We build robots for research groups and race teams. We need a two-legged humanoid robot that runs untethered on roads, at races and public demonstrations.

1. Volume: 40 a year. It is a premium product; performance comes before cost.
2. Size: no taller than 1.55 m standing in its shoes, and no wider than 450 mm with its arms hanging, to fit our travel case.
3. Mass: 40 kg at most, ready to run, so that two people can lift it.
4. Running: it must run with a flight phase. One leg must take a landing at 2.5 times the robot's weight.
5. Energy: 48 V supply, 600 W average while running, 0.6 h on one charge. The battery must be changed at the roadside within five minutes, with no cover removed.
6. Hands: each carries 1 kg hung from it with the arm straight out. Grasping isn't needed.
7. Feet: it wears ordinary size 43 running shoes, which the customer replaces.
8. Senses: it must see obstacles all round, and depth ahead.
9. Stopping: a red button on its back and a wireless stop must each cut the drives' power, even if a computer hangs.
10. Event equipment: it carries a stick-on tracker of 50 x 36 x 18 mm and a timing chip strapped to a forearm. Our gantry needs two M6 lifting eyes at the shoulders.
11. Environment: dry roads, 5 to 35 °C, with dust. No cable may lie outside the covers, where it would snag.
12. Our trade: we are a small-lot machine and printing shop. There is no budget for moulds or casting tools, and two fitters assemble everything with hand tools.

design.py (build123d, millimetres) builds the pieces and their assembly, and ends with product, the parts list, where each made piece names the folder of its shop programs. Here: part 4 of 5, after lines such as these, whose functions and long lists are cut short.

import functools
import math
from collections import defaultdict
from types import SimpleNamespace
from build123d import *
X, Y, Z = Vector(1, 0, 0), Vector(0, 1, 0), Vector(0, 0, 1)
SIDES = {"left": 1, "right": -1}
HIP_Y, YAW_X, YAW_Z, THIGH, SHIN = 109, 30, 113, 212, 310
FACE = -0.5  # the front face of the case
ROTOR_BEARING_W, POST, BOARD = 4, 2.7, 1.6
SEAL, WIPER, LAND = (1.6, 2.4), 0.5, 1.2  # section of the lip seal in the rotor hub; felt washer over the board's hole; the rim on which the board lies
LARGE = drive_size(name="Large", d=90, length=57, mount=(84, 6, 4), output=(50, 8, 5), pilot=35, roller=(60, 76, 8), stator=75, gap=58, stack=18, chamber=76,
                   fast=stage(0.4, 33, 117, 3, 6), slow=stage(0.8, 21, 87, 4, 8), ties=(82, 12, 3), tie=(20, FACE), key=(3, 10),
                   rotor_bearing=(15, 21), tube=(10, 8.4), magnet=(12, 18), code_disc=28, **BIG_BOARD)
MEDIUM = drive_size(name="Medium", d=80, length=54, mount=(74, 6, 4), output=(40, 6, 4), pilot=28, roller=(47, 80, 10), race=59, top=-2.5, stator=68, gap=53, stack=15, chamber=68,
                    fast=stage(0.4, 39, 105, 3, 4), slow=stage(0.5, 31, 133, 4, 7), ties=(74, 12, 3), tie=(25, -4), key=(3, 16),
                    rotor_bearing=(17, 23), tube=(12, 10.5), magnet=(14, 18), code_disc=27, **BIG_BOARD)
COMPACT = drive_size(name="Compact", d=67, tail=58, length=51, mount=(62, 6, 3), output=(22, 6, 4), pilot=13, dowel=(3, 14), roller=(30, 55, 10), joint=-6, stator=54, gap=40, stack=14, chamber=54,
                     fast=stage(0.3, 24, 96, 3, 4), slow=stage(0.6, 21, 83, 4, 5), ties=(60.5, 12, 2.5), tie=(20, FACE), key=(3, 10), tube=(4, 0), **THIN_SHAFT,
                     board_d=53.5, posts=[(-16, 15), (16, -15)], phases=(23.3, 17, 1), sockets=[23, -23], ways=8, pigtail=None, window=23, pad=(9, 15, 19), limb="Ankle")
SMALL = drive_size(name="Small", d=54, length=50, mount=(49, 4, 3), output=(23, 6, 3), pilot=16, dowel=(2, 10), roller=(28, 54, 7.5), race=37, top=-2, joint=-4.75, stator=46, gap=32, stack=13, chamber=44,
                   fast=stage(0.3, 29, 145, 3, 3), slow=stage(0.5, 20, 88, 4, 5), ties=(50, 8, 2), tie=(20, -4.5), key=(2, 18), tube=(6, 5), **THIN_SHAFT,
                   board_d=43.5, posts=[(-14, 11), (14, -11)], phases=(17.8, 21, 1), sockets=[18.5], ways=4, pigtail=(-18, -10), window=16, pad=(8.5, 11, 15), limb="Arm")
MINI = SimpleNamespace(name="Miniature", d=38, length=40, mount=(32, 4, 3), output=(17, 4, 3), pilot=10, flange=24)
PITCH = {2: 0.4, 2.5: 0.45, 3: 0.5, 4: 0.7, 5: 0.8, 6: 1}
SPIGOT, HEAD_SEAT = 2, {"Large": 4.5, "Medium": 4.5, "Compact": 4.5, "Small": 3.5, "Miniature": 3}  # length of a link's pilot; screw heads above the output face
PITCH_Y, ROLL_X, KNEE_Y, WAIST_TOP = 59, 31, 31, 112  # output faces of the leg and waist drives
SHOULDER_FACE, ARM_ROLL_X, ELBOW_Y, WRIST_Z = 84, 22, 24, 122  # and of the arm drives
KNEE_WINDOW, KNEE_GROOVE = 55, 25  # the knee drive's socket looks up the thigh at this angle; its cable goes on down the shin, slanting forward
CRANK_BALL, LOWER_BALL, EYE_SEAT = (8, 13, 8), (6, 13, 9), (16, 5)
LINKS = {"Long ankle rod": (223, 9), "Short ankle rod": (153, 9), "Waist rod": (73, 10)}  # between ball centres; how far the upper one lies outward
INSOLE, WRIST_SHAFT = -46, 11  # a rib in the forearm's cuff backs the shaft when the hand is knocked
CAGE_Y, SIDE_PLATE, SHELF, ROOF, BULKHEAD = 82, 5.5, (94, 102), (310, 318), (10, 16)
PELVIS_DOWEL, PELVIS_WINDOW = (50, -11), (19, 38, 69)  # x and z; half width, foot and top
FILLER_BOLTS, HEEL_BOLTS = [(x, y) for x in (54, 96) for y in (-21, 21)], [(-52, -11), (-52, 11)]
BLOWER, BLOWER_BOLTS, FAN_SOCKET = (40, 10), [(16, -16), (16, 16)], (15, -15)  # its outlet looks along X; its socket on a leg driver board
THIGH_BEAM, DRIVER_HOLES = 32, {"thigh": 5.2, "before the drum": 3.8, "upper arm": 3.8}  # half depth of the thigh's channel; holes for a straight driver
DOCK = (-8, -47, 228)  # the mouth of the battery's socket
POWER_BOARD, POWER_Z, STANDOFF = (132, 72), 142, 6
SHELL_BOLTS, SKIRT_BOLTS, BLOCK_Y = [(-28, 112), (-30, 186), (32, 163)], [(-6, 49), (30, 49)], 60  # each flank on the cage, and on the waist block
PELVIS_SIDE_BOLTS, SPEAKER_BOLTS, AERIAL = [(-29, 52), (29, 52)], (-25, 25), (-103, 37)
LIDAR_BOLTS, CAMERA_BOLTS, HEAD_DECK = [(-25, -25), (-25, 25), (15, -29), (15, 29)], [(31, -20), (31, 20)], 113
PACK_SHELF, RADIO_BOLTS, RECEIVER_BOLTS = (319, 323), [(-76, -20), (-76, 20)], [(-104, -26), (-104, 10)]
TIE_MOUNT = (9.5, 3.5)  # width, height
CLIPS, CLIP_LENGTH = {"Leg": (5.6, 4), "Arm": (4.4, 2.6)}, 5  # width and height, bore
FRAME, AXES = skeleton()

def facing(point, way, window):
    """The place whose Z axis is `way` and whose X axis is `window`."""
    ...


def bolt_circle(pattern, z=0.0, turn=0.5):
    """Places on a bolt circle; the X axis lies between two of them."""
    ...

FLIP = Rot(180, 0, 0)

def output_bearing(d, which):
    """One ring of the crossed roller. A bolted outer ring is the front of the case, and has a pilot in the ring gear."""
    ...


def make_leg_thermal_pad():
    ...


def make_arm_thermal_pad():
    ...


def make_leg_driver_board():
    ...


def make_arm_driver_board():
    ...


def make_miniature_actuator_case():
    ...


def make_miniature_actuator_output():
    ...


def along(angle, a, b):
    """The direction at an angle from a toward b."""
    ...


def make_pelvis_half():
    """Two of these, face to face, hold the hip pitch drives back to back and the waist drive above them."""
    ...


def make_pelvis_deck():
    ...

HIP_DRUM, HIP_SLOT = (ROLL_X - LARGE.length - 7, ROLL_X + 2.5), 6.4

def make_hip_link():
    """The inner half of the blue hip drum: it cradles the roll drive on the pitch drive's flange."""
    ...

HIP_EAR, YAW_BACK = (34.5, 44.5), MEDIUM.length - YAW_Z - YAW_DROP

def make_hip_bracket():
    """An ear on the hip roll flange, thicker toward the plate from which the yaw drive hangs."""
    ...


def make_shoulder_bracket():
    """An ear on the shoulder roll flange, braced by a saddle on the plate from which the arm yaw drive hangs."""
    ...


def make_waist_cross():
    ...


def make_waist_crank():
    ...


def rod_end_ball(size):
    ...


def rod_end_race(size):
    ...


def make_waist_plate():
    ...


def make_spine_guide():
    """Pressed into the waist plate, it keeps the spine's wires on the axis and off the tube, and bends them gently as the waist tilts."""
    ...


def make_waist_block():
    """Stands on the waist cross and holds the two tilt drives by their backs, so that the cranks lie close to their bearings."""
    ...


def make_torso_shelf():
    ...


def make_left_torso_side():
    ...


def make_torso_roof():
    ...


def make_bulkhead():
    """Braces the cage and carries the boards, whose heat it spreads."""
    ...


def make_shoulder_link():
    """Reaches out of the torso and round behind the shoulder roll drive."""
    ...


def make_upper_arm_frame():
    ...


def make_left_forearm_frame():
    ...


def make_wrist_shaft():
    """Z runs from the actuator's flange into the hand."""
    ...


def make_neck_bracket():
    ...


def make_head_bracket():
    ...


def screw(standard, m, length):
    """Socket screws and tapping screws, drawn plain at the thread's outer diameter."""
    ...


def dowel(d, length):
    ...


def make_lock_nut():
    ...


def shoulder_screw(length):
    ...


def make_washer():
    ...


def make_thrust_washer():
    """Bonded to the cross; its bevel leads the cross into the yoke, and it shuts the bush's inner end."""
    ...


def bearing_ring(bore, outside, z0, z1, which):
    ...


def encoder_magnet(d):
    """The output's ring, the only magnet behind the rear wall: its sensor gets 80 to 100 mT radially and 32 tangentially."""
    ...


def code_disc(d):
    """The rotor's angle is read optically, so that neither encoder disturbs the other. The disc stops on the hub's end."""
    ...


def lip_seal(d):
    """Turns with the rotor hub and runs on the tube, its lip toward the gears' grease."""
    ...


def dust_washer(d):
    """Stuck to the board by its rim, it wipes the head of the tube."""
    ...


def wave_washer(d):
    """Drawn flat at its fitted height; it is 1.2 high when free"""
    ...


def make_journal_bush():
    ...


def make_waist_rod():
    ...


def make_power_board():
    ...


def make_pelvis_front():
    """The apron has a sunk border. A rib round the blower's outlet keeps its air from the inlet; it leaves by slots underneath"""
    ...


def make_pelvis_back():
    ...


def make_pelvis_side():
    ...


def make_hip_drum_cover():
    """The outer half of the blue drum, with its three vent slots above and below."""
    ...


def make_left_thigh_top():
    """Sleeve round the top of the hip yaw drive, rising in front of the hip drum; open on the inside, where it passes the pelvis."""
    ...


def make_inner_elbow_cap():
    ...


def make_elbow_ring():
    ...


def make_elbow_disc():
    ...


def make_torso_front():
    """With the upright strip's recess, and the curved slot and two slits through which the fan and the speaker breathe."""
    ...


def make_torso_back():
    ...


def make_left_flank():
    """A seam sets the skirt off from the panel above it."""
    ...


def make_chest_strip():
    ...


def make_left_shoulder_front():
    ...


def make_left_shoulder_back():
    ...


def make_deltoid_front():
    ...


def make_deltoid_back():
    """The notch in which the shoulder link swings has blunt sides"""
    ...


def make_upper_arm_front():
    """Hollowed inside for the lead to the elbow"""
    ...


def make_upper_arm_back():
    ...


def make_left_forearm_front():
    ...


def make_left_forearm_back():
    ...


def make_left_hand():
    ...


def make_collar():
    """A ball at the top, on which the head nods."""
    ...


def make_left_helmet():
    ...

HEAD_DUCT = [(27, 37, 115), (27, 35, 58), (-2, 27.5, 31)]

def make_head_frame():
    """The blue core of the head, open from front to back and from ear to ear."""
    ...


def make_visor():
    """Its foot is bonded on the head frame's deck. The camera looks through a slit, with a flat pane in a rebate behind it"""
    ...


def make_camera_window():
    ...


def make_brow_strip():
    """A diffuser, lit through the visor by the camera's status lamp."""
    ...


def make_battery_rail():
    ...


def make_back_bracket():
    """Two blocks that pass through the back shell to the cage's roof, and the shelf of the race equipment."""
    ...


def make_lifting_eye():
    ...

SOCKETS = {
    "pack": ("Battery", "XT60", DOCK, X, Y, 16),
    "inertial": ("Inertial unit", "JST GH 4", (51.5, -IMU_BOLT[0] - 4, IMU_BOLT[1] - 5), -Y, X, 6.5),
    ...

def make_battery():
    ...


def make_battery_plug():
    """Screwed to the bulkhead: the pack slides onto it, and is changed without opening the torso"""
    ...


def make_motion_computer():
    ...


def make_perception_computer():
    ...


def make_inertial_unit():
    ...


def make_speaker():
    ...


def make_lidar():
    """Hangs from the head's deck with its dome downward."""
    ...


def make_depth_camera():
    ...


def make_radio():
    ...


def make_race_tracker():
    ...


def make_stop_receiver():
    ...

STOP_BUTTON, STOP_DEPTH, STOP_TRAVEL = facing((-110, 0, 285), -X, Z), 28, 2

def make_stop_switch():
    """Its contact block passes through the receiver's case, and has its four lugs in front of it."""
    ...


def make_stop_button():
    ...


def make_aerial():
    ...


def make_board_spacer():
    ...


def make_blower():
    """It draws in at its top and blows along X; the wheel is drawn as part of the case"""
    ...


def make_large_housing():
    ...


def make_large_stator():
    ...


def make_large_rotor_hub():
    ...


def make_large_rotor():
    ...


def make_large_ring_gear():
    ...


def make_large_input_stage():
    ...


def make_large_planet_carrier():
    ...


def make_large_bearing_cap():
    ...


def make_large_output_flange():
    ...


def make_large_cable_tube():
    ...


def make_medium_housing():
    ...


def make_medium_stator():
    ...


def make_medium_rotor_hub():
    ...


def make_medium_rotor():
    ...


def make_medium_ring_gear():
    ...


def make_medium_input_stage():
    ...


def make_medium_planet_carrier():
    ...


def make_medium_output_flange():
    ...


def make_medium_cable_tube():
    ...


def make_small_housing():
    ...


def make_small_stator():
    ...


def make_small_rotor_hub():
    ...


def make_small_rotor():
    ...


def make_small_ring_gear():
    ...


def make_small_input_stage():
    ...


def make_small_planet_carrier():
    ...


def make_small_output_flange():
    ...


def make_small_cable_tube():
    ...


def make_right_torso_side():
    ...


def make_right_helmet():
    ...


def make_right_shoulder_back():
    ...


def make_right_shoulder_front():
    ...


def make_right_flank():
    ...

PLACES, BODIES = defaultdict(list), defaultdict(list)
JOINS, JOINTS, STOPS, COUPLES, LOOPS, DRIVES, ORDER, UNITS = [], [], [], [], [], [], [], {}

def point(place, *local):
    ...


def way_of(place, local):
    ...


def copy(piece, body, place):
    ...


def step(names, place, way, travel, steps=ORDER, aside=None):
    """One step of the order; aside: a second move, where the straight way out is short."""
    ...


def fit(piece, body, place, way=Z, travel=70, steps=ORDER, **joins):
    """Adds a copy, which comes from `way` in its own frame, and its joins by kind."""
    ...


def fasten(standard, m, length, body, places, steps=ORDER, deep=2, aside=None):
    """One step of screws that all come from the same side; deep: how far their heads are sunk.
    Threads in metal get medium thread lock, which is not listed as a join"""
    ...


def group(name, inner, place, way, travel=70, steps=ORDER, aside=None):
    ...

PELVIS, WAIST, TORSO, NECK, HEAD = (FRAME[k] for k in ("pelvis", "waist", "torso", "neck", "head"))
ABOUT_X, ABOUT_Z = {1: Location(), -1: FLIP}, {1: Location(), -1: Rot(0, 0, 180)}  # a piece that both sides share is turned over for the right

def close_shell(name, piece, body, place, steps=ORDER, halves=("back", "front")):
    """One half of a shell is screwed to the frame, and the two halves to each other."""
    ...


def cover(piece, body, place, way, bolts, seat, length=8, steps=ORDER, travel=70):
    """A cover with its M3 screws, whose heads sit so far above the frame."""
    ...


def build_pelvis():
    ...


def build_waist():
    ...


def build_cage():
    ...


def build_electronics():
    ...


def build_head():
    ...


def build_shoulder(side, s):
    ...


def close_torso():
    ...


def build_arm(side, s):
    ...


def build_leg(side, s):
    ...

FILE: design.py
def put_on_shoe(side):
    foot, at = f"{side} foot", FRAME[f"{side} foot"]
    for piece, bolts, way in (("Foot filler", FILLER_BOLTS, X), ("Heel form", HEEL_BOLTS, -X)):
        steps = []
        form = fit(piece, foot, at, steps=steps)
        for x, y in bolts:
            fit("Insert", foot, at * Pos(x, y, INSOLE + 6) * FLIP, Z, 10, steps, press=form)  # knurled, and set with heat
        group(f"{side} {piece.lower()}", steps, at, way, 130)
        fasten("ISO10642", 4, 14, foot, [at * Pos(x, y, INSOLE) * FLIP for x, y in bolts])
    shoe = [copy(f"Shoe {part}", foot, at) for part in ("upper", "sole", "tread")]
    lace = copy(f"{side.title()} lace", foot, at)
    ORDER.append({"put": shoe[:1], "in_place": "opened"})
    step(shoe[1:], at, -Z, 60)
    ORDER.append({"put": [lace], "in_place": "tied"})
    JOINS.append([lace, shoe[0], "tie"])  # laced over the instep, the shoe shuts the foot in
    JOINS.append([shoe[0], f"Foot plate-{len(PLACES['Foot plate'])}", "glue"])  # tape on the insole, which peels when the shoe is worn out


POWER_PLACE = TORSO * facing((BULKHEAD[1] + STANDOFF, 0, POWER_Z), X, Y)
build_pelvis()
build_waist()
build_cage()
build_electronics()
build_head()
for side, s in SIDES.items():
    cover("Pelvis side", "pelvis", PELVIS * ABOUT_Z[s], Y, [facing((x, 46, z), Y, X) for x, z in PELVIS_SIDE_BOLTS], 3)
    build_shoulder(side, s)
close_shell("pelvis", "Pelvis", "pelvis", PELVIS)
close_torso()
for side, s in SIDES.items():
    build_arm(side, s)
    build_leg(side, s)
    put_on_shoe(side)


# ---------------------------------------------------------------- wiring
# Rails. Battery, 48 V 9 Ah, by 6 mm2 to J1 and the 30 A fuse. Through two switches in series, one for each stop loop on J10: J2 left leg and waist yaw,
# J3 right leg, J4 and J11 the waist's tilt drives, J5 and J6 arms, J7 neck. Unswitched, 2 A: J8 motion computer, J9 perception computer and its fan.
# Each stop loop runs through one break contact of the button and one of the receiver. On J8 the motion computer reads both switches back, and pulls
# PRECHARGE low for 0.2 s and then RUN; with both let go, as in a reset, the drives are dead.
# Each branch is a chain of 48 V and CAN from drive to drive; a drive's board carries its bridge, both encoders and the thermistor's input. No joint has a brake.
# The boards of the knees and of the waist yaw drive give the blowers 12 V.
# The motion computer feeds and reads the inertial unit and the radio; the perception computer the camera, the lidar and the speaker.
# A supply wire is AWG20 on a Nano-Fit contact of its own, good for 6 A; a leg has three a pole, good for 16 A together.
# A small drive takes 4.8 A at rated torque and top speed, and 2.6 A stalled at its peak. The amps of the wires are rms over a stride;
# a leg draws 25 A for 0.1 s at each step, the time in which the knee runs through its range at top speed, and its slow fuse bears that.
# A lead that crosses a joint is soldered to the drive's board and clipped there, and is held again on the moving link. Between these holds its fine wires lie
# loose, with neither sleeve nor lay, so that each twists by itself: 2,000 degrees a metre at the ends of the range and 850 in the stride, where AWG20 bears 2,500.
HARNESSES = []
LEG_WIRES, ARM_WIRES, NECK_WIRES = (3, "AWG20 PTFE flex"), (1, "AWG20 PTFE flex"), (1, "AWG26 PTFE flex")  # supply wires a pole, and their size
CAN_WIRE, SIGNAL_WIRE = "AWG26 PTFE flex", "AWG28 silicone"
COLOURS, BUS_NETS = ("red", "black", "yellow", "green"), ("+48V", "GND", "CANH", "CANL")
BRANCHES = {"J2": "LEFT_LEG", "J3": "RIGHT_LEG", "J4": "TRUNK", "J5": "LEFT_ARM", "J6": "RIGHT_ARM", "J7": "TRUNK", "J11": "TRUNK"}
FUSES = {"J2": 15, "J3": 15, "J4": 6, "J5": 6, "J6": 6, "J7": 2, "J11": 6}  # slow-blow; no wire or plug behind a fuse bears less than it
CONTROL_NETS = ["LOGIC", "GND", *(f"{line}_{name}" for name in dict.fromkeys(BRANCHES.values()) for line in BUS_NETS[2:]), "READ_A", "READ_B", "RUN", "PRECHARGE"]


def harness(name, after, ends, runs, wires, **holds):
    """Runs given as plain lists are twisted."""
    runs = [run if isinstance(run, dict) else {"via": run, "cover": "twisted"} for run in runs]
    HARNESSES.append({"name": name.capitalize(), "after": after, "ends": ends, "holds": holds, "runs": runs, "wires": wires})


def loose(*via):
    return {"via": via}


def on(frame, *points, s=1):
    return [point(frame, x, s * y, z) for x, y, z in points]


def socket(joint, ref=None, bench=False):
    """A socket of a drive; the plug's housing goes on after the wires are threaded. bench: it is plugged before the drive is mounted."""
    unit = UNITS[joint]
    if unit.size is MINI:
        return {"on": unit.housing, "by": "Nano-Fit 1x4", "at": point(unit.case, 0, 0, -MINI.length), "out": way_of(unit.case, -Z), "row": way_of(unit.case, X), "fitted_in_place": True}
    return {"board": unit.board, "ref": ref, "fitted_in_place": True, **({"after": unit.board} if bench else {})}


def pigtail(joint, out=X - Z / 2):
    """The wires that leave a drive are soldered into its board on the bench, and bent over toward the clip."""
    unit = UNITS[joint]
    return {"board": unit.board, "ref": "J2", "out": way_of(unit.case, out.normalized()), "after": unit.board}


def outlet(ref, **more):
    return {"board": "Power board-1", "ref": ref, "keyed": "by a label and by the length of its lead", **more}


def port(name, frame=TORSO, **more):
    unit, plug, mouth, way, row, _ = SOCKETS[name]
    return {"on": f"{unit}-1", "by": plug, "at": point(frame, mouth), "out": way_of(frame, way), "row": way_of(frame, row), "keyed": "by a label", **more}


def steps_of(name, steps=ORDER):
    """The list of steps that puts a copy, and the place after its step."""
    for k, done in enumerate(steps, 1):
        if name in done.get("put", ()):
            yield steps, k
        yield from steps_of(name, done.get("steps", ()))


def stuck(piece, host, body, place, aside=None, after=None, travel=8):
    """A holder that is stuck to the host as soon as that, or another copy, is in place."""
    name, own = copy(piece, body, place), [None]
    step([name], place, Z, 3 if aside else travel, own, aside)
    steps, k = next(steps_of(after or host))
    steps.insert(k, own[-1])
    JOINS.append([name, host, "glue"])
    return name


def tied(host, body, at, normal, way, bundle, **more):
    """A cable tie on a mount."""
    place = FRAME[body] * facing(at, normal, way)
    return {"tie": stuck("Tie mount", host, body, place, **more), "at": point(place, 0, 0, TIE_MOUNT[1] + 0.1 + bundle / 2), "along": way_of(place, X)}


def clip(limb, host, body, place):
    return {"by": stuck(f"{limb} cable clip", host, body, place), "at": point(place, 0, 0, CLIPS[limb][0] / 2), "along": way_of(place, X)}


def clipped(limb, host, body, at, normal, way):
    """A clip, in a groove that has no room for a tie."""
    return clip(limb, host, body, FRAME[body] * facing(at, normal, way))


def bus_pins(count):
    """The nets of a plug with so many contacts a pole."""
    return [net for k, net in enumerate(BUS_NETS) for _ in range(count if k < 2 else 1)]


def branch_net(net, ref):
    """On the power board a net carries the name of its socket or of its bus."""
    return {"+48V": f"+48V_{ref}", "GND": "GND"}.get(net, f"{net}_{BRANCHES[ref]}")


def bus(wires, amps, a="a", b="b", ref=None):
    """48 V and CAN; ref: the power board's socket."""
    (count, size), out = wires, []
    for pin, net in enumerate(bus_pins(count), 1):
        kind, load = (CAN_WIRE, 0.05) if "CAN" in net else (size, round(amps / count, 2))
        out.append([f"{branch_net(net, ref)}>{net}" if ref and net != "GND" else net, f"{a}.{pin}", f"{b}.{pin}", f"{kind} {COLOURS[BUS_NETS.index(net)]}", load])
    return out


def leads(nets, amps, a="a", b="b", kind=SIGNAL_WIRE, first=1, colours=COLOURS):
    return [[net, f"{a}.{k + first}", f"{b}.{k + 1}", f"{kind} {colours[k if k < 2 else 2 + k % 2]}", amps if k < 2 else 0.05] for k, net in enumerate(nets)]


def through(joint):
    """The way down a drive's cable tube, from its board to its flange."""
    unit = UNITS[joint]
    return [point(unit.case, 0, 0, z) for z in (unit.size.board - BOARD, -25, unit.size.joint)]


def chain(first, second, wires, twisting, hold, onward, bench=False):
    """From the clip on one drive's board, through its tube, to a hold on the link that it turns, and on to the next drive. Each way is its length and its points."""
    unit, d = UNITS[first], UNITS[first].size
    holes, x = d.pigtail
    root = clip(d.limb, unit.board, unit.body, unit.case * Pos(x, 0, d.board - BOARD) * FLIP)
    harness(f"{first} to {second}", UNITS[second].last, {"a": pigtail(first), "b": socket(second, "J1", bench)},
            [loose("a", x - holes - 2, "root", twisting[0], *through(first), *twisting[1:], "hold"), ["hold", *onward, "b"]],
            wires, root=root | {"after": root["by"]}, hold=hold)


def lead(name, after, a, b, length, via, wires, **holds):
    harness(name, after, {"a": a, "b": b}, [["a", length, *via, "b"]], wires, **holds)


def blower_lead(joint, k, length, via, **holds):
    place = PLACES["Blower"][k - 1]
    end = {"on": f"Blower-{k}", "by": "lead", "at": point(place, -16, 0, BLOWER[1]), "out": way_of(place, Z), "row": way_of(place, Y), "pitch": 1.2}
    lead(f"{joint} blower", f"Blower-{k}", socket(joint, "J8", bench=k == 1), end, length, via, leads(("+12V", "GND"), 0.13, kind="AWG28 PTFE flex"), **holds)


def wire_leg(side, s):
    joint, k = f"{side} {{}}".format, 1 + (s < 0)
    at = {link: functools.partial(on, FRAME[joint(link)], s=s) for link in ("hip", "upper thigh", "thigh", "shin")}
    femur, upper, lower, groove = f"{side.title()} thigh frame-1", joint("outer ankle crank"), joint("inner ankle crank"), along(KNEE_GROOVE, -Z, X)
    chain(joint("hip pitch"), joint("hip roll"), bus(LEG_WIRES, 8.5), [75],
          clipped("Leg", f"Hip link-{k}", joint("hip"), (-13, s * (PITCH_Y - HIP_Y - SPIGOT), (CLIPS["Leg"][0] - HIP_SLOT) / 2), Y * s, -X), [26, *at["hip"]((-22, -42, 0))], bench=True)
    chain(joint("hip roll"), joint("hip yaw"), bus(LEG_WIRES, 8), [124, *at["upper thigh"]((40, 0, -3), (54, 0, -18))],
          tied(f"Hip bracket-{k}", joint("upper thigh"), (HIP_EAR[1] + 7.5, 0, -42), X, -Z, 4.3), [60, *at["upper thigh"]((63, 0, -64), (69, 0, -82))], bench=True)
    chain(joint("hip yaw"), joint("knee"), bus(LEG_WIRES, 8), [148, *at["thigh"]((0, 0, -34), (3, -1, -60), (16, -6, -85))],
          tied(femur, joint("thigh"), (THIGH_BEAM - 4, -8 * s, -108), -X, -Z, 4.3), [95, *at["thigh"]((17, -15, -138), (5, -22, -162))], bench=True)
    blower_lead(joint("knee"), k + 1, 135, [*at["thigh"]((-8, -29.5, -182), (6, -27, -158), (1, 8, -142)), "tie", 90, *at["thigh"]((-22, 12, -96), (-14, 2, -70))],
                tie=tied(femur, joint("thigh"), (0, 22 * s, -128), -Y * s, Z, 1.6))
    chain(joint("knee"), upper, bus(LEG_WIRES, 4.5), [121, *at["shin"]((1.5, 35, -3), (6, 38.4, -13))],
          clipped("Leg", f"{side.title()} shin frame-1", joint("shin"), groove * 52 + Y * s * (KNEE_Y + 5), Y * s, groove), [36, *at["shin"]((29, 37, -57), (35, 27, -56))])
    lead(joint("ankle link"), UNITS[lower].last, socket(upper, "J2"), socket(lower, "J1"), 31, at["shin"]((33, -26, -123)), bus(LEG_WIRES, 2.5))


def wire_arm(side, s):
    joint, k, ref = f"{side} {{}}".format, 1 + (s < 0), "J5" if s > 0 else "J6"
    at = {link: functools.partial(on, FRAME[joint(link)], s=s) for link in ("shoulder", "deltoid", "upper arm", "forearm")}
    lead(joint("arm feed"), "Speaker-1", outlet(ref), socket(joint("shoulder pitch"), "J1"), 150, on(TORSO, (58, 47, 190), (58, 44, 250), s=s), bus(ARM_WIRES, 1.5, ref=ref))
    chain(joint("shoulder pitch"), joint("shoulder roll"), bus(ARM_WIRES, 1.2), [93, *at["shoulder"]((0, -56, 0), (-3, -44, 0))],
          clipped("Arm", f"Shoulder link-{k}", joint("shoulder"), (-18.5, -39 * s, 0), Y * s, -X), [17, *at["shoulder"]((-24.7, -35, 0))], bench=True)
    chain(joint("shoulder roll"), joint("arm yaw"), bus(ARM_WIRES, 0.9), [75, *at["deltoid"]((24, 0, -3))],
          clipped("Arm", f"Shoulder bracket-{k}", joint("deltoid"), (ARM_ROLL_X + 2.5, 0, -18), X, -Z), [24, *at["deltoid"]((27, 0, -31))])
    chain(joint("arm yaw"), joint("elbow"), bus(ARM_WIRES, 0.6), [100, *at["upper arm"]((0, 1, -15))],
          tied(f"Upper arm frame-{k}", joint("upper arm"), (0, 14.5 * s, -42), -Y * s, -Z, 2.8, after=UNITS[joint("elbow")].last, travel=50), [64, *at["upper arm"]((0, -5, -60), (0, -21, -76))])
    chain(joint("elbow"), joint("wrist roll"), bus(ARM_WIRES, 0.3), [130, *at["forearm"]((0, 27.5, -3), (0, 29.2, -16), (0, 29.3, -36), (8, 25, -53))],
          tied(f"{side.title()} forearm frame-1", joint("forearm"), (4.5, 16 * s, -62), X, -Y * s, 2.8, after=UNITS[joint("wrist roll")].last, travel=30), [30, *at["forearm"]((4, 2, -66))])


def wire_trunk():
    """The spine hangs loose on the waist's axis, from a tie under the waist block through the guide and the tube, a third of whose bore it fills: 900 degrees a metre at most."""
    legs, threaded = bus(LEG_WIRES, 11, "left", "waist", "J2") + bus(LEG_WIRES, 10, "right", "hip", "J3"), {"fitted_in_place": True}
    harness("spine", "Speaker-1", {"left": outlet("J2", **threaded), "right": outlet("J3", **threaded), "computer": port("balance", **threaded), "inertial": port("inertial", PELVIS, **threaded),
                                   "waist": socket("waist yaw", "J1"), "hip": socket("right hip pitch", "J1", bench=True)},
            [["left", 48, "chest"], ["right", 48, "chest"], ["computer", 148, *on(TORSO, (54, -6, 190), (52, 0, 125)), "chest"],
             {"via": ["chest", 80, *on(TORSO, (44, 0, 38), (34, 0, 24)), "block"], "cover": "braid"},
             loose("block", 160, *on(WAIST, (0, 0, 4), (0, 0, -22)), *through("waist yaw")[::-1], "pelvis"),
             ["pelvis", 50, *on(PELVIS, (-52, 4, 53)), "waist"], ["pelvis", 95, *on(PELVIS, (-52, -8, 47), (-25, -12, 50)), "hip"],
             ["pelvis", 120, *on(PELVIS, (-53, -8, 52), (-51, -38, 66), (-34, -51, 71)), "side", 80, *on(PELVIS, (34, -51, 73), (50, -41, 78)), "inertial"]],
            legs + leads(("5V", "GND", "IMU_TX", "IMU_RX"), 0.1, "computer", "inertial", "AWG28 PTFE flex"),
            chest=tied("Waist block-1", "torso", (38.5, 0, 80), X, -Z, 7), block=tied("Waist block-1", "torso", (20, 0, 31), -Z, -X, 7),
            pelvis=tied("Pelvis half-1", "pelvis", (-36, 6, PELVIS_WINDOW[1]), Z, -X, 6.4, aside=way_of(PELVIS, -X) * 40), side=tied("Pelvis half-2", "pelvis", (0, -46, 71), -Y, X, 1.9))
    lead("waist to left hip", "Speaker-1", pigtail("waist yaw", -Z), socket("left hip pitch", "J1", bench=True), 75, on(PELVIS, (24, 12, 50), (10, 20, 53), (2, 10, 50)), bus(LEG_WIRES, 10))
    blower_lead("waist yaw", 1, 80, on(PELVIS, (0, -14, 50), (34, -4, 52)))
    for (side, s), ref in zip(SIDES.items(), ("J4", "J11")):
        lead(f"{side} waist feed", "Speaker-1", outlet(ref), socket(f"{side} waist crank", "J1"), 80,
             [*on(TORSO, (48, 58, 104), (36, 65, 84), s=s), "tie", 105, *on(TORSO, (-12, 64, 82), (-24, 50, 82), (-24, 14, 84), (-14, 6, 85), s=s)],
             bus(ARM_WIRES, 0.5, ref=ref), tie=tied("Waist block-1", "torso", (10, s * BLOCK_Y, 82), Y * s, -X, 2.8))
    harness("neck", UNITS["neck pitch"].last, {"a": outlet("J7"), "b": socket("neck yaw"), "c": socket("neck pitch")},
            [["a", 150, *on(TORSO, (56, 14, 186), (44, -2, 250), (14, 0, 257)), "b"], ["b", 204, *on(TORSO, (-20, -8, 258), (-32, -14, 290), (-30, -17, 316)), *on(NECK, (-14, -31, -28), (-4, -34, -10)), "c"]],
            bus(NECK_WIRES, 0.4, ref="J7") + bus(NECK_WIRES, 0.2, "b", "c"))
    harness("head", "Depth camera-1", {"a": port("senses", **threaded), "camera": port("camera", HEAD), "lidar": port("lidar", HEAD)},
            [["a", 375, *on(TORSO, (10, 24, 262), (-28, 20, 285), (-30, 17, 316)), *on(NECK, (-12, 30, -28), (-6, 31, 10)), *on(HEAD, *HEAD_DUCT[::-1], (18, 28, 133)), "deck"],
             ["deck", 52, *on(HEAD, (16, -6, 137)), "camera"], ["deck", 52, *on(HEAD, (2, -6, 143)), "lidar"]],
            leads(("5V", "GND", "USB_P", "USB_N"), 0.4, "a", "camera", "AWG30 PTFE") + leads(("12V", "GND", "ETH_P", "ETH_N"), 0.5, "a", "lidar", "AWG30 PTFE", 5),
            deck=tied("Lidar-1", "head", (10, 10, HEAD_DECK + 18), Z, -Y, 2.6))
    lead("buses", "Speaker-1", outlet("J8"), port("buses"), 50, [], leads(CONTROL_NETS[:2], 0.3, kind="AWG24 silicone") + leads(CONTROL_NETS, 0.3)[2:])
    lead("computer supply", "Speaker-1", outlet("J9"), port("supply"), 55, [], leads(("LOGIC", "GND"), 0.6, kind="AWG22 silicone"))
    lead("computer link", "Speaker-1", port("link a"), port("link b"), 35, [], leads(("TX_P", "TX_N", "RX_P", "RX_N"), 0.05))
    lead("speaker lead", "Speaker-1", port("voice"), port("speaker"), 70, [], leads(("SPEAKER_P", "SPEAKER_N"), 0.8))
    # The battery lead goes in with its plug
    dock = port("pack", drawn="Battery plug-1", at=point(TORSO, DOCK[0] + 6, DOCK[1], DOCK[2] + 7.5), exit=way_of(TORSO, Z), mm2=6)
    harness("battery lead", "Battery-1", {"a": dock, "b": outlet("J1", mm2=6)},
            [{"via": ["a", 100, *on(TORSO, (2, -47, 254), (20, -50, 258), (40, -59, 238)), "tie", 95, *on(TORSO, (52, -62, 185), (64, -59, 158)), "b"]}],
            leads(("GND", "PACK"), 19, kind="6 mm2 PTFE flex", colours=("black", "red")), tie=tied("Motion computer-1", "torso", (32, -61, 216), X, -Z, 7.4))
    lead("radio lead", "Battery-1", port("remote"), port("radio"), 40, [*on(TORSO, (42, -26, 243)), "tie", 156, *on(TORSO, (10, -20, 254), (-40, -4, 280), (-58, 4, 300), (-72, 0, 310))],
         leads(("5V", "GND", "RADIO_TX", "RADIO_RX"), 0.4), tie=tied("Motion computer-1", "torso", (27, -22, 244), Z, -X, 2.2))
    button = {"on": "Stop switch-1", "by": "solder", "at": point(TORSO * STOP_BUTTON, 0, 0, -STOP_DEPTH), "out": way_of(TORSO, X), "row": way_of(TORSO, Y), "pitch": 3}
    loops = [[f"{net}_{loop}", f"{start}.{pin + a}", f"{end}.{pin + b}", f"{SIGNAL_WIRE} {colour}", 0.01] for loop, pin, colour in (("A", 1, "orange"), ("B", 3, "violet"))
             for net, start, a, end, b in (("FEED", "board", 0, "button", 0), ("LINK", "button", 1, "receiver", 0), ("STOP", "receiver", 1, "board", 1))]
    harness("stop loops", "Battery-1", {"board": outlet("J10"), "button": button, "receiver": port("stop")},
            [["board", 82, *on(TORSO, (40, -2, 180), (24, -2, 215)), "tie", 130, *on(TORSO, (18, -6, 254), (-10, -14, 256), (-44, -12, 284)), "fork"],
             ["fork", 25, "receiver"], ["fork", 34, *on(TORSO, (-71, -5, 293)), "button"]], loops,
            tie=tied("Bulkhead-1", "torso", (BULKHEAD[1], -2, 228), X, Z, 3), fork={"at": point(TORSO, -56, -9, 301), "along": way_of(TORSO, -X)})


wire_trunk()
for side, s in SIDES.items():
    wire_leg(side, s)
    wire_arm(side, s)


# ---------------------------------------------------------------- the pieces
SILVER, BLUE, BLACK = "#c9cdd3 paint", "#14305e paint", "#17181a paint"
ALLOY, STEEL = "aluminium 7075-T6", "alloy steel 42CrMo4"  # the steel comes quenched and tempered
PIECES = {}


def made(material, finish, *names, **more):
    PIECES.update({name: {"folder": name.lower().replace(" ", "_"), "material": material, "finish": finish, **more} for name in names})


def bought(title, finish, material, grams, **more):
    """grams: the mass of each piece of the unit, by name."""
    PIECES.update({name: {"bought": title, "finish": finish, "material": material, "grams": g, **more} for name, g in grams.items()})


def threads(places, m, depth, male=False, pitch=None):
    return [{"male": male, "d": m, "pitch": pitch or PITCH[m], "from": p.position, "to": point(p, 0, 0, -depth)} for p in places]


def pair(*names):
    return [f"{side.title()} {name}" for name in names for side in SIDES]


for d, grams in ((LARGE, (255, 66, 175, 42, 250, 42, 48)), (MEDIUM, (175, 50, 148, 26, 185, 72, 180)), (COMPACT, (115, 35, 75, 15, 85, 50, 70)), (SMALL, (88, 24, 82, 25, 55, 25, 75))):
    n = d.name
    made(ALLOY, "aluminium", f"{n} housing", f"{n} output flange", f"{n} rotor hub")
    made("stainless steel 304", "stainless steel", f"{n} {'cable tube' if d.tube[1] else 'sensor shaft'}")
    motor = f"frameless brushless motor {d.stator} x {d.stack}, 48 V, with thermistor"
    bought(motor, "copper", "electrical steel", {f"{n} stator": grams[0]})
    bought(motor, "blackened steel", "steel", {f"{n} rotor": grams[1]})
    bought(f"two-stage planetary reducer {d.ratio}:1, hollow, flange {d.d}", "steel", "hardened steel", dict(zip((f"{n} ring gear", f"{n} input stage", f"{n} planet carrier"), grams[2:5])))
    PIECES[f"{n} planet carrier"]["threads"] = threads(bolt_circle(d.output, d.joint), d.output[2], d.joint - d.slow_top)
    rings = {f"{n} output bearing inner ring": grams[5], f"{n} output bearing outer ring": grams[6]}
    if d.bolted:
        bought(f"crossed roller bearing {d.roller[0]} x {d.d} x {FACE - d.bearing_foot:g}, sealed, outer ring with mounting holes, pitch circle {d.race}", "steel", "bearing steel", rings)
        PIECES[f"{n} output bearing outer ring"]["threads"] = threads(bolt_circle(d.mount, FACE), d.mount[2], 2 * d.mount[2] + 1.5)
    else:
        bought("crossed roller bearing {} x {} x {}, sealed".format(*d.roller), "steel", "bearing steel", rings)
        made(ALLOY, "aluminium", f"{n} bearing cap")
    bought(f"rotary shaft lip seal {d.tube[0]} x {d.tube[0] + 2 * SEAL[0]:g} x {SEAL[1]}, FKM", "black rubber", "rubber FKM", {f"Lip seal {d.tube[0]}": 0.2})
bought("ball bearing 6703-2RS, 17 x 23 x 4", "steel", "bearing steel", {"Rotor bearing 17 inner ring": 1.7, "Rotor bearing 17 outer ring": 2.2})
bought("ball bearing 6702-2RS, 15 x 21 x 4", "steel", "bearing steel", {"Rotor bearing 15 inner ring": 1.5, "Rotor bearing 15 outer ring": 2})
bought("ball bearing 6701-2RS, 12 x 18 x 4", "steel", "bearing steel", {"Rotor bearing 12 inner ring": 1.3, "Rotor bearing 12 outer ring": 1.7})
for d, grams in ((LARGE, (2.7, 0.8, 0.15)), (MEDIUM, (1.9, 0.7, 0.15)), (SMALL, (1.1, 0.5, 0.1))):
    bought("encoder magnet ring {} x {} x 2.5, diametric".format(*d.magnet), "nickel", "neodymium", {f"Encoder magnet {d.magnet[0]}": grams[0]})
    bought(f"reflective encoder code disc {d.code_disc} with index, bore {d.rotor_bearing[0]}", "chrome", "aluminium", {f"Code disc {d.code_disc}": grams[1]})
    bought(f"wave washer for ball bearing, {d.rotor_bearing[1]} outside, 20 N", "blackened steel", "spring steel", {f"Wave washer {d.rotor_bearing[1]}": grams[2]})
for d in (LARGE, SMALL):
    bought("felt washer {} x {} x 0.5, with adhesive rim".format(*d.wiper), "black felt", "felt", {f"Dust washer {d.wiper[0]}": 0.05})
bought("servo actuator 38 x 40, 48 V, planetary 36:1, 5 N m, with encoder and CAN driver", BLACK, "aluminium", {"Miniature actuator case": 125, "Miniature actuator output": 20})
PIECES["Miniature actuator case"]["threads"] = threads(bolt_circle(MINI.mount, FACE) + [p * FLIP for p in bolt_circle(MINI.mount, -MINI.length)], 3, 7)
PIECES["Miniature actuator output"]["threads"] = threads(bolt_circle(MINI.output), 3, 7)
bought("spherical plain bearing GE 8 C, 8 x 16 x 8, PTFE-lined", "steel", "bearing steel", {"Rod end race 8": 3, "Rod end ball 8": 4})
bought("spherical plain bearing GEG 6 C, 6 x 16 x 9, PTFE-lined", "steel", "bearing steel", {"Rod end race 6": 3, "Rod end ball 6": 6})
for length, grams in ((20, 8), (40, 13)):
    bought(f"shoulder screw ISO 7379, 6 x {length}, M5, class 12.9", "blackened steel", "hardened steel", {f"Shoulder bolt 6x{length}": grams}, threads=threads([Pos(0, 0, -length)], 5, 9.5, True))
bought("wrapped plain bearing bush ISO 3547, 8 x 10 x 10, PTFE on bronze, steel-backed", "bronze", "bronze", {"Journal bush": 2})
bought("thrust washer 8 x 14 x 0.5, PTFE on bronze", "bronze", "bronze", {"Thrust washer": 0.3})
bought("large washer ISO 7093, 4.3 x 12 x 1", "steel", "steel", {"Washer": 0.8})
bought("blower fan 40 x 40 x 10, 12 V 1.5 W", "black plastic", "PBT", {"Blower": 14})
PIECES.update({name: {"bought": f"ISO2338 {name.split()[1]}"} for name in PLACES if name.startswith("Dowel")})
for length, grams in ((20, 8), (40, 16)):  # the bushes run on them
    bought(f"hardened and ground dowel pin ISO 8734, 8 x {length}, 60 HRC", "steel", "hardened steel", {f"Journal 8x{length}": grams})
PIECES["Lock nut"] = {"bought": "ISO7040 M5"}
for limb, size, grams in (("Leg", "26 x 6", 0.8), ("Ankle", "18 x 4", 0.4), ("Arm", "17 x 4", 0.4)):
    bought(f"self-adhesive thermal gap pad {size} x 2, 6 W/m K", "grey plastic", "silicone rubber", {f"{limb} thermal pad": grams})
STANDARDS = {"Cap": "ISO4762", "Countersunk": "ISO10642", "Button": "ISO7380", "Shell": "TAPPING"}
PIECES.update({name: {"bought": f"{STANDARDS[name.split()[0]]} {name.split()[2]}"} for name in PLACES if " screw " in name})
made("FR4", "green plastic", "Leg driver board", "Ankle driver board", "Arm driver board", "Power board")
made(ALLOY, "aluminium", "Shoulder bracket", "Shoulder link", "Upper arm frame", "Wrist shaft", "Torso shelf", "Torso roof", "Bulkhead",
     *pair("thigh frame", "forearm frame", "torso side"))
made(ALLOY, BLUE, "Pelvis half", "Hip link")
made(ALLOY, BLACK, "Hip bracket", "Pelvis deck", "Waist plate", "Waist block", "Foot plate", "Neck bracket", "Head bracket", *pair("shin frame"))
made(STEEL, "blackened steel", "Ankle cross", "Waist cross", "Ankle crank", "Waist crank", *LINKS)
made(ALLOY, BLACK, "Battery rail", "Back bracket")
made(ALLOY, BLUE, "Knee disc", "Elbow disc")
made("PA12", SILVER, *(f"{shell} {half}" for shell in ("Pelvis", "Thigh", "Torso", "Deltoid", "Upper arm", *pair("shin", "shoulder", "forearm")) for half in ("front", "back")),
     "Hip cap", "Thigh hatch", "Knee ring", "Elbow ring", *pair("thigh top", "helmet"))
made("PA12", BLUE, "Pelvis side", "Hip drum cover", "Inner knee cap", "Inner elbow cap", "Head frame", *pair("flank"))
made("PA12", BLACK, "Collar", *pair("hand"))
made("PA12", "white plastic", "Foot filler", "Heel form")
made("acetal (POM)", "black plastic", "Spine guide")
made("resin", "#0b1220 plastic", "Visor", "Chest strip")
made("resin", "#3fb4e6 plastic", "Brow strip")
for name, finish, material, grams in (("upper", "#d9dde2 plastic", "fabric", 70), ("sole", "white plastic", "foam", 130), ("tread", "#7fd4c8 plastic", "rubber", 30)):
    bought("running shoe, size 43", finish, material, {f"Shoe {name}": grams})
bought("shoelace, turquoise", "#2cc6d8 plastic", "fabric", {"Left lace": 4})
bought("shoelace, orange", "#ff6a13 plastic", "fabric", {"Right lace": 4})
bought("race timing chip on a webbing strap", "black plastic", "webbing", {"Timing band": 30})
bought("lifting eye M6, long collar", "stainless steel", "stainless steel", {"Lifting eye": 38}, threads=threads([Location()], 6, 6, True))
bought("lithium-ion battery pack 13S 48 V 9 Ah 432 Wh, with protection, thermistor and switch", SILVER, "PC-ABS", {"Battery": 2700})
bought("XT60 panel plug, angled, for blind mating, cups for 6 mm2", "black plastic", "PA6", {"Battery plug": 9})
bought("motion computer module, 8-core Arm, 5 CAN FD ports, 18 to 60 V, 12 W", BLACK, "aluminium", {"Motion computer": 120})
bought("perception computer module with heat sink and fan, 18 to 60 V, 25 W", BLACK, "aluminium", {"Perception computer": 190})
bought("6-axis inertial measurement unit, 5 V", BLACK, "aluminium", {"Inertial unit": 15})
bought("boxed loudspeaker 4 ohm 5 W", "black plastic", "ABS", {"Speaker": 30})
bought("360 degree dome lidar, 12 V 6 W", "#08090b plastic", "aluminium", {"Lidar": 190})
bought("stereo depth camera, USB, 5 V 2 W", BLACK, "aluminium", {"Depth camera": 40})
bought("optical glass window, 1 thick, cut to size, anti-reflection coated", "clear", "glass", {"Camera window": 2})
bought("remote control radio, 5 V 2 W", "white plastic", "ABS", {"Radio": 60}, threads=threads([Pos(x, y, PACK_SHELF[1]) * FLIP for x, y in RADIO_BOLTS], 3, 8))
bought("satellite race tracker, self-powered", "#c8452a plastic", "ABS", {"Race tracker": 40})
bought("wireless emergency stop receiver, self-powered, two relay contacts", "black plastic", "aluminium", {"Stop receiver": 210},
       threads=threads([Pos(x, y, PACK_SHELF[0]) for x, y in RECEIVER_BOLTS], 3, 8) + threads([Pos(*AERIAL, PACK_SHELF[0])], 6, 8) + threads([STOP_BUTTON], 16, 14, pitch=1))
bought("emergency stop button, M16, latching, two break contacts", "red plastic", "PA6", {"Stop switch": 10, "Stop button": 5})
PIECES["Stop switch"]["threads"] = threads([Location()], 16, 12, True, 1)
bought("stub aerial, M6 stud", "#14305e plastic", "ABS", {"Aerial": 12}, threads=threads([Location()], 6, 10, True))
bought("hexagon spacer M3 x 6, male and female", "nickel", "brass", {"Board spacer": 1.3}, threads=threads([Location()], 3, 6, True) + threads([Pos(0, 0, STANDOFF)], 3, 5))
PIECES["Insert"] = {"bought": "INSERT M4x8"}
bought("self-adhesive cable tie mount 9.5 x 9.5", "black plastic", "PA6", {"Tie mount": 0.2})
for limb, (_, bore) in CLIPS.items():
    bought(f"self-adhesive locking cable clip for {bore} mm", "black plastic", "PA6", {f"{limb} cable clip": 0.2})


# ---------------------------------------------------------------- running
# One leg and the arm on its side at toe-off, heel lift, reach and mid-stance; the other side is half a stride on.
STRIDE = {"hip pitch": (19, -15, -54, -32), "knee": (42, 120, 51, 64), "ankle pitch": (8, 15, -25, -28), "hip roll": (2, 6, 2, -2), "hip yaw": (-6, 0, 4, 0), "ankle roll": (0, -5, 0, 3),
          "shoulder pitch": (-25, 5, 40, 5), "shoulder roll": (13, 15, 18, 15), "arm yaw": (-10, -3, 4, -3), "elbow": (115, 100, 90, 100), "wrist roll": (-15, 0, 15, 0)}
SWAY = {"waist yaw": (-10, 0, 10, 0), "waist roll": (0, -3, 0, 3), "waist pitch": (2, 6, 2, 6), "neck yaw": (10, 0, -10, 0), "neck pitch": (0, -5, 0, -5)}


def running(phase):
    angles = {name: row[phase % 4] for name, row in SWAY.items()}
    angles |= {f"{side} {name}": row[(phase + 1 - s) % 4] for side, s in SIDES.items() for name, row in STRIDE.items()}
    return {"move": {name: angle - AXES[name][5] for name, angle in angles.items()}, "seconds": 0.35, "steady": True}

def placed(piece, shape):
    return [place * shape for place in PLACES[piece]]


if __name__ == "__main__":
    assembly = Compound(children=[
        *placed("Pelvis half", make_pelvis_half()),  # Pelvis half
        *placed("Dowel 5x10", dowel(5, 10)),  # Dowel 5x10
        *placed("Large housing", make_large_housing()),  # Large housing
        *placed("Large stator", make_large_stator()),  # Large stator
        *placed("Large rotor hub", make_large_rotor_hub()),  # Large rotor hub
        *placed("Dowel 2x8", dowel(2, 8)),  # Dowel 2x8
        *placed("Large rotor", make_large_rotor()),  # Large rotor
        *placed("Rotor bearing 15 inner ring", bearing_ring(15, 21, -ROTOR_BEARING_W, 0, "inner")),  # Rotor bearing 15 inner ring
        *placed("Rotor bearing 15 outer ring", bearing_ring(15, 21, -ROTOR_BEARING_W, 0, "outer")),  # Rotor bearing 15 outer ring
        *placed("Wave washer 21", wave_washer(LARGE)),  # Wave washer 21
        *placed("Large ring gear", make_large_ring_gear()),  # Large ring gear
        *placed("Large input stage", make_large_input_stage()),  # Large input stage
        *placed("Large planet carrier", make_large_planet_carrier()),  # Large planet carrier
        *placed("Lip seal 10", lip_seal(LARGE)),  # Lip seal 10
        *placed("Dust washer 15", dust_washer(LARGE)),  # Dust washer 15
        *placed("Large output bearing inner ring", output_bearing(LARGE, "inner")),  # Large output bearing inner ring
        *placed("Large output bearing outer ring", output_bearing(LARGE, "outer")),  # Large output bearing outer ring
        *placed("Large bearing cap", make_large_bearing_cap()),  # Large bearing cap
        *placed("Countersunk screw M3x20", screw("ISO10642", 3, 20)),  # Countersunk screw M3x20
        *placed("Large output flange", make_large_output_flange()),  # Large output flange
        *placed("Dowel 4x14", dowel(4, 14)),  # Dowel 4x14
        *placed("Code disc 28", code_disc(LARGE)),  # Code disc 28
        *placed("Large cable tube", make_large_cable_tube()),  # Large cable tube
        *placed("Encoder magnet 12", encoder_magnet(LARGE)),  # Encoder magnet 12
        *placed("Leg thermal pad", make_leg_thermal_pad()),  # Leg thermal pad
        *placed("Leg driver board", make_leg_driver_board()),  # Leg driver board
        *placed("Cap screw M2x5", screw("ISO4762", 2, 5)),  # Cap screw M2x5
        *placed("Countersunk screw M4x12", screw("ISO10642", 4, 12)),  # Countersunk screw M4x12
        *placed("Cap screw M4x16", screw("ISO4762", 4, 16)),  # Cap screw M4x16
        *placed("Blower", make_blower()),  # Blower
        *placed("Button screw M3x16", screw("ISO7380", 3, 16)),  # Button screw M3x16
        *placed("Pelvis deck", make_pelvis_deck()),  # Pelvis deck
        *placed("Medium housing", make_medium_housing()),  # Medium housing
        *placed("Medium stator", make_medium_stator()),  # Medium stator
        *placed("Medium rotor hub", make_medium_rotor_hub()),  # Medium rotor hub
        *placed("Medium rotor", make_medium_rotor()),  # Medium rotor
        *placed("Medium ring gear", make_medium_ring_gear()),  # Medium ring gear
        *placed("Medium input stage", make_medium_input_stage()),  # Medium input stage
        *placed("Medium planet carrier", make_medium_planet_carrier()),  # Medium planet carrier
        *placed("Medium output bearing inner ring", output_bearing(MEDIUM, "inner")),  # Medium output bearing inner ring
        *placed("Medium output bearing outer ring", output_bearing(MEDIUM, "outer")),  # Medium output bearing outer ring
        *placed("Dowel 3x16", dowel(3, 16)),  # Dowel 3x16
        *placed("Cap screw M3x25", screw("ISO4762", 3, 25)),  # Cap screw M3x25
        *placed("Lip seal 12", lip_seal(MEDIUM)),  # Lip seal 12
        *placed("Rotor bearing 17 inner ring", bearing_ring(17, 23, -ROTOR_BEARING_W, 0, "inner")),  # Rotor bearing 17 inner ring
        *placed("Rotor bearing 17 outer ring", bearing_ring(17, 23, -ROTOR_BEARING_W, 0, "outer")),  # Rotor bearing 17 outer ring
        *placed("Wave washer 23", wave_washer(MEDIUM)),  # Wave washer 23
        *placed("Code disc 27", code_disc(MEDIUM)),  # Code disc 27
        *placed("Encoder magnet 14", encoder_magnet(MEDIUM)),  # Encoder magnet 14
        *placed("Medium output flange", make_medium_output_flange()),  # Medium output flange
        *placed("Medium cable tube", make_medium_cable_tube()),  # Medium cable tube
        *placed("Countersunk screw M4x14", screw("ISO10642", 4, 14)),  # Countersunk screw M4x14
        *placed("Inertial unit", make_inertial_unit()),  # Inertial unit
        *placed("Waist plate", make_waist_plate()),  # Waist plate
        *placed("Countersunk screw M4x16", screw("ISO10642", 4, 16)),  # Countersunk screw M4x16
        *placed("Spine guide", make_spine_guide()),  # Spine guide
        *placed("Waist cross", make_waist_cross()),  # Waist cross
        *placed("Thrust washer", make_thrust_washer()),  # Thrust washer
        *placed("Journal bush", make_journal_bush()),  # Journal bush
        *placed("Journal 8x20", dowel(8, 20)),  # Journal 8x20
        *placed("Waist block", make_waist_block()),  # Waist block
        *placed("Small housing", make_small_housing()),  # Small housing
        *placed("Small stator", make_small_stator()),  # Small stator
        *placed("Small rotor hub", make_small_rotor_hub()),  # Small rotor hub
        *placed("Small rotor", make_small_rotor()),  # Small rotor
        *placed("Rotor bearing 12 inner ring", bearing_ring(12, 18, -ROTOR_BEARING_W, 0, "inner")),  # Rotor bearing 12 inner ring
        *placed("Rotor bearing 12 outer ring", bearing_ring(12, 18, -ROTOR_BEARING_W, 0, "outer")),  # Rotor bearing 12 outer ring
        *placed("Wave washer 18", wave_washer(SMALL)),  # Wave washer 18
        *placed("Small ring gear", make_small_ring_gear()),  # Small ring gear
        *placed("Small input stage", make_small_input_stage()),  # Small input stage
        *placed("Small planet carrier", make_small_planet_carrier()),  # Small planet carrier
        *placed("Dowel 2x18", dowel(2, 18)),  # Dowel 2x18
        *placed("Small output bearing inner ring", output_bearing(SMALL, "inner")),  # Small output bearing inner ring
        *placed("Small output bearing outer ring", output_bearing(SMALL, "outer")),  # Small output bearing outer ring
        *placed("Cap screw M2x20", screw("ISO4762", 2, 20)),  # Cap screw M2x20
        *placed("Lip seal 6", lip_seal(SMALL)),  # Lip seal 6
        *placed("Dust washer 8", dust_washer(SMALL)),  # Dust washer 8
        *placed("Small output flange", make_small_output_flange()),  # Small output flange
        *placed("Dowel 2x10", dowel(2, 10)),  # Dowel 2x10
        *placed("Code disc 21", code_disc(SMALL)),  # Code disc 21
        *placed("Small cable tube", make_small_cable_tube()),  # Small cable tube
        *placed("Encoder magnet 7", encoder_magnet(SMALL)),  # Encoder magnet 7
        *placed("Arm thermal pad", make_arm_thermal_pad()),  # Arm thermal pad
        *placed("Arm driver board", make_arm_driver_board()),  # Arm driver board
        *placed("Countersunk screw M3x10", screw("ISO10642", 3, 10)),  # Countersunk screw M3x10
        *placed("Waist crank", make_waist_crank()),  # Waist crank
        *placed("Countersunk screw M3x12", screw("ISO10642", 3, 12)),  # Countersunk screw M3x12
        *placed("Waist rod", make_waist_rod()),  # Waist rod
        *placed("Rod end race 8", rod_end_race(CRANK_BALL)),  # Rod end race 8
        *placed("Rod end ball 8", rod_end_ball(CRANK_BALL)),  # Rod end ball 8
        *placed("Rod end race 6", rod_end_race(LOWER_BALL)),  # Rod end race 6
        *placed("Rod end ball 6", rod_end_ball(LOWER_BALL)),  # Rod end ball 6
        *placed("Washer", make_washer()),  # Washer
        *placed("Button screw M4x6", screw("ISO7380", 4, 6)),  # Button screw M4x6
        *placed("Shoulder bolt 6x20", shoulder_screw(20)),  # Shoulder bolt 6x20
        *placed("Lock nut", make_lock_nut()),  # Lock nut
        *placed("Torso shelf", make_torso_shelf()),  # Torso shelf
        *placed("Countersunk screw M5x16", screw("ISO10642", 5, 16)),  # Countersunk screw M5x16
        *placed("Left torso side", make_left_torso_side()),  # Left torso side
        *placed("Dowel 3x10", dowel(3, 10)),  # Dowel 3x10
        *placed("Battery rail", make_battery_rail()),  # Battery rail
        *placed("Bulkhead", make_bulkhead()),  # Bulkhead
        *placed("Torso roof", make_torso_roof()),  # Torso roof
        *placed("Miniature actuator case", make_miniature_actuator_case()),  # Miniature actuator case
        *placed("Miniature actuator output", make_miniature_actuator_output()),  # Miniature actuator output
        *placed("Right torso side", make_right_torso_side()),  # Right torso side
        *placed("Board spacer", make_board_spacer()),  # Board spacer
        *placed("Power board", make_power_board()),  # Power board
        *placed("Button screw M3x6", screw("ISO7380", 3, 6)),  # Button screw M3x6
        *placed("Motion computer", make_motion_computer()),  # Motion computer
        *placed("Button screw M3x8", screw("ISO7380", 3, 8)),  # Button screw M3x8
        *placed("Perception computer", make_perception_computer()),  # Perception computer
        *placed("Battery plug", make_battery_plug()),  # Battery plug
        *placed("Speaker", make_speaker()),  # Speaker
        *placed("Neck bracket", make_neck_bracket()),  # Neck bracket
        *placed("Countersunk screw M3x25", screw("ISO10642", 3, 25)),  # Countersunk screw M3x25
        *placed("Head bracket", make_head_bracket()),  # Head bracket
        *placed("Countersunk screw M3x8", screw("ISO10642", 3, 8)),  # Countersunk screw M3x8
        *placed("Collar", make_collar()),  # Collar
        *placed("Head frame", make_head_frame()),  # Head frame
        *placed("Lidar", make_lidar()),  # Lidar
        *placed("Shell screw 2.2x8", screw("TAPPING", 2.2, 8)),  # Shell screw 2.2x8
        *placed("Depth camera", make_depth_camera()),  # Depth camera
        *placed("Visor", make_visor()),  # Visor
        *placed("Camera window", make_camera_window()),  # Camera window
        *placed("Brow strip", make_brow_strip()),  # Brow strip
        *placed("Left helmet", make_left_helmet()),  # Left helmet
        *placed("Shell screw 2.2x6.5", screw("TAPPING", 2.2, 6.5)),  # Shell screw 2.2x6.5
        *placed("Right helmet", make_right_helmet()),  # Right helmet
        *placed("Pelvis side", make_pelvis_side()),  # Pelvis side
        *placed("Shoulder link", make_shoulder_link()),  # Shoulder link
        *placed("Shoulder bracket", make_shoulder_bracket()),  # Shoulder bracket
        *placed("Button screw M3x10", screw("ISO7380", 3, 10)),  # Button screw M3x10
        *placed("Deltoid back", make_deltoid_back()),  # Deltoid back
        *placed("Deltoid front", make_deltoid_front()),  # Deltoid front
        *placed("Left shoulder back", make_left_shoulder_back()),  # Left shoulder back
        *placed("Left shoulder front", make_left_shoulder_front()),  # Left shoulder front
        *placed("Left flank", make_left_flank()),  # Left flank
        *placed("Right shoulder back", make_right_shoulder_back()),  # Right shoulder back
        *placed("Right shoulder front", make_right_shoulder_front()),  # Right shoulder front
        *placed("Right flank", make_right_flank()),  # Right flank
        *placed("Pelvis back", make_pelvis_back()),  # Pelvis back
        *placed("Pelvis front", make_pelvis_front()),  # Pelvis front
        *placed("Shell screw 2.9x9.5", screw("TAPPING", 2.9, 9.5)),  # Shell screw 2.9x9.5
        *placed("Torso back", make_torso_back()),  # Torso back
        *placed("Battery", make_battery()),  # Battery
        *placed("Button screw M4x16", screw("ISO7380", 4, 16)),  # Button screw M4x16
        *placed("Torso front", make_torso_front()),  # Torso front
        *placed("Chest strip", make_chest_strip()),  # Chest strip
        *placed("Back bracket", make_back_bracket()),  # Back bracket
        *placed("Cap screw M4x30", screw("ISO4762", 4, 30)),  # Cap screw M4x30
        *placed("Radio", make_radio()),  # Radio
        *placed("Race tracker", make_race_tracker()),  # Race tracker
        *placed("Stop receiver", make_stop_receiver()),  # Stop receiver
        *placed("Stop switch", make_stop_switch()),  # Stop switch
        *placed("Stop button", make_stop_button()),  # Stop button
        *placed("Aerial", make_aerial()),  # Aerial
        *placed("Lifting eye", make_lifting_eye()),  # Lifting eye
        *placed("Upper arm frame", make_upper_arm_frame()),  # Upper arm frame
        *placed("Cap screw M3x14", screw("ISO4762", 3, 14)),  # Cap screw M3x14
        *placed("Upper arm back", make_upper_arm_back()),  # Upper arm back
        *placed("Upper arm front", make_upper_arm_front()),  # Upper arm front
        *placed("Left forearm frame", make_left_forearm_frame()),  # Left forearm frame
        *placed("Wrist shaft", make_wrist_shaft()),  # Wrist shaft
        *placed("Left forearm back", make_left_forearm_back()),  # Left forearm back
        *placed("Left forearm front", make_left_forearm_front()),  # Left forearm front
        *placed("Inner elbow cap", make_inner_elbow_cap()),  # Inner elbow cap
        *placed("Elbow ring", make_elbow_ring()),  # Elbow ring
        *placed("Elbow disc", make_elbow_disc()),  # Elbow disc
        *placed("Left hand", make_left_hand()),  # Left hand
        *placed("Button screw M3x12", screw("ISO7380", 3, 12)),  # Button screw M3x12
        *placed("Hip link", make_hip_link()),  # Hip link
        *placed("Hip drum cover", make_hip_drum_cover()),  # Hip drum cover
        *placed("Countersunk screw M4x10", screw("ISO10642", 4, 10)),  # Countersunk screw M4x10
        *placed("Hip bracket", make_hip_bracket()),  # Hip bracket
        *placed("Button screw M4x14", screw("ISO7380", 4, 14)),  # Button screw M4x14
        *placed("Left thigh top", make_left_thigh_top()),  # Left thigh top
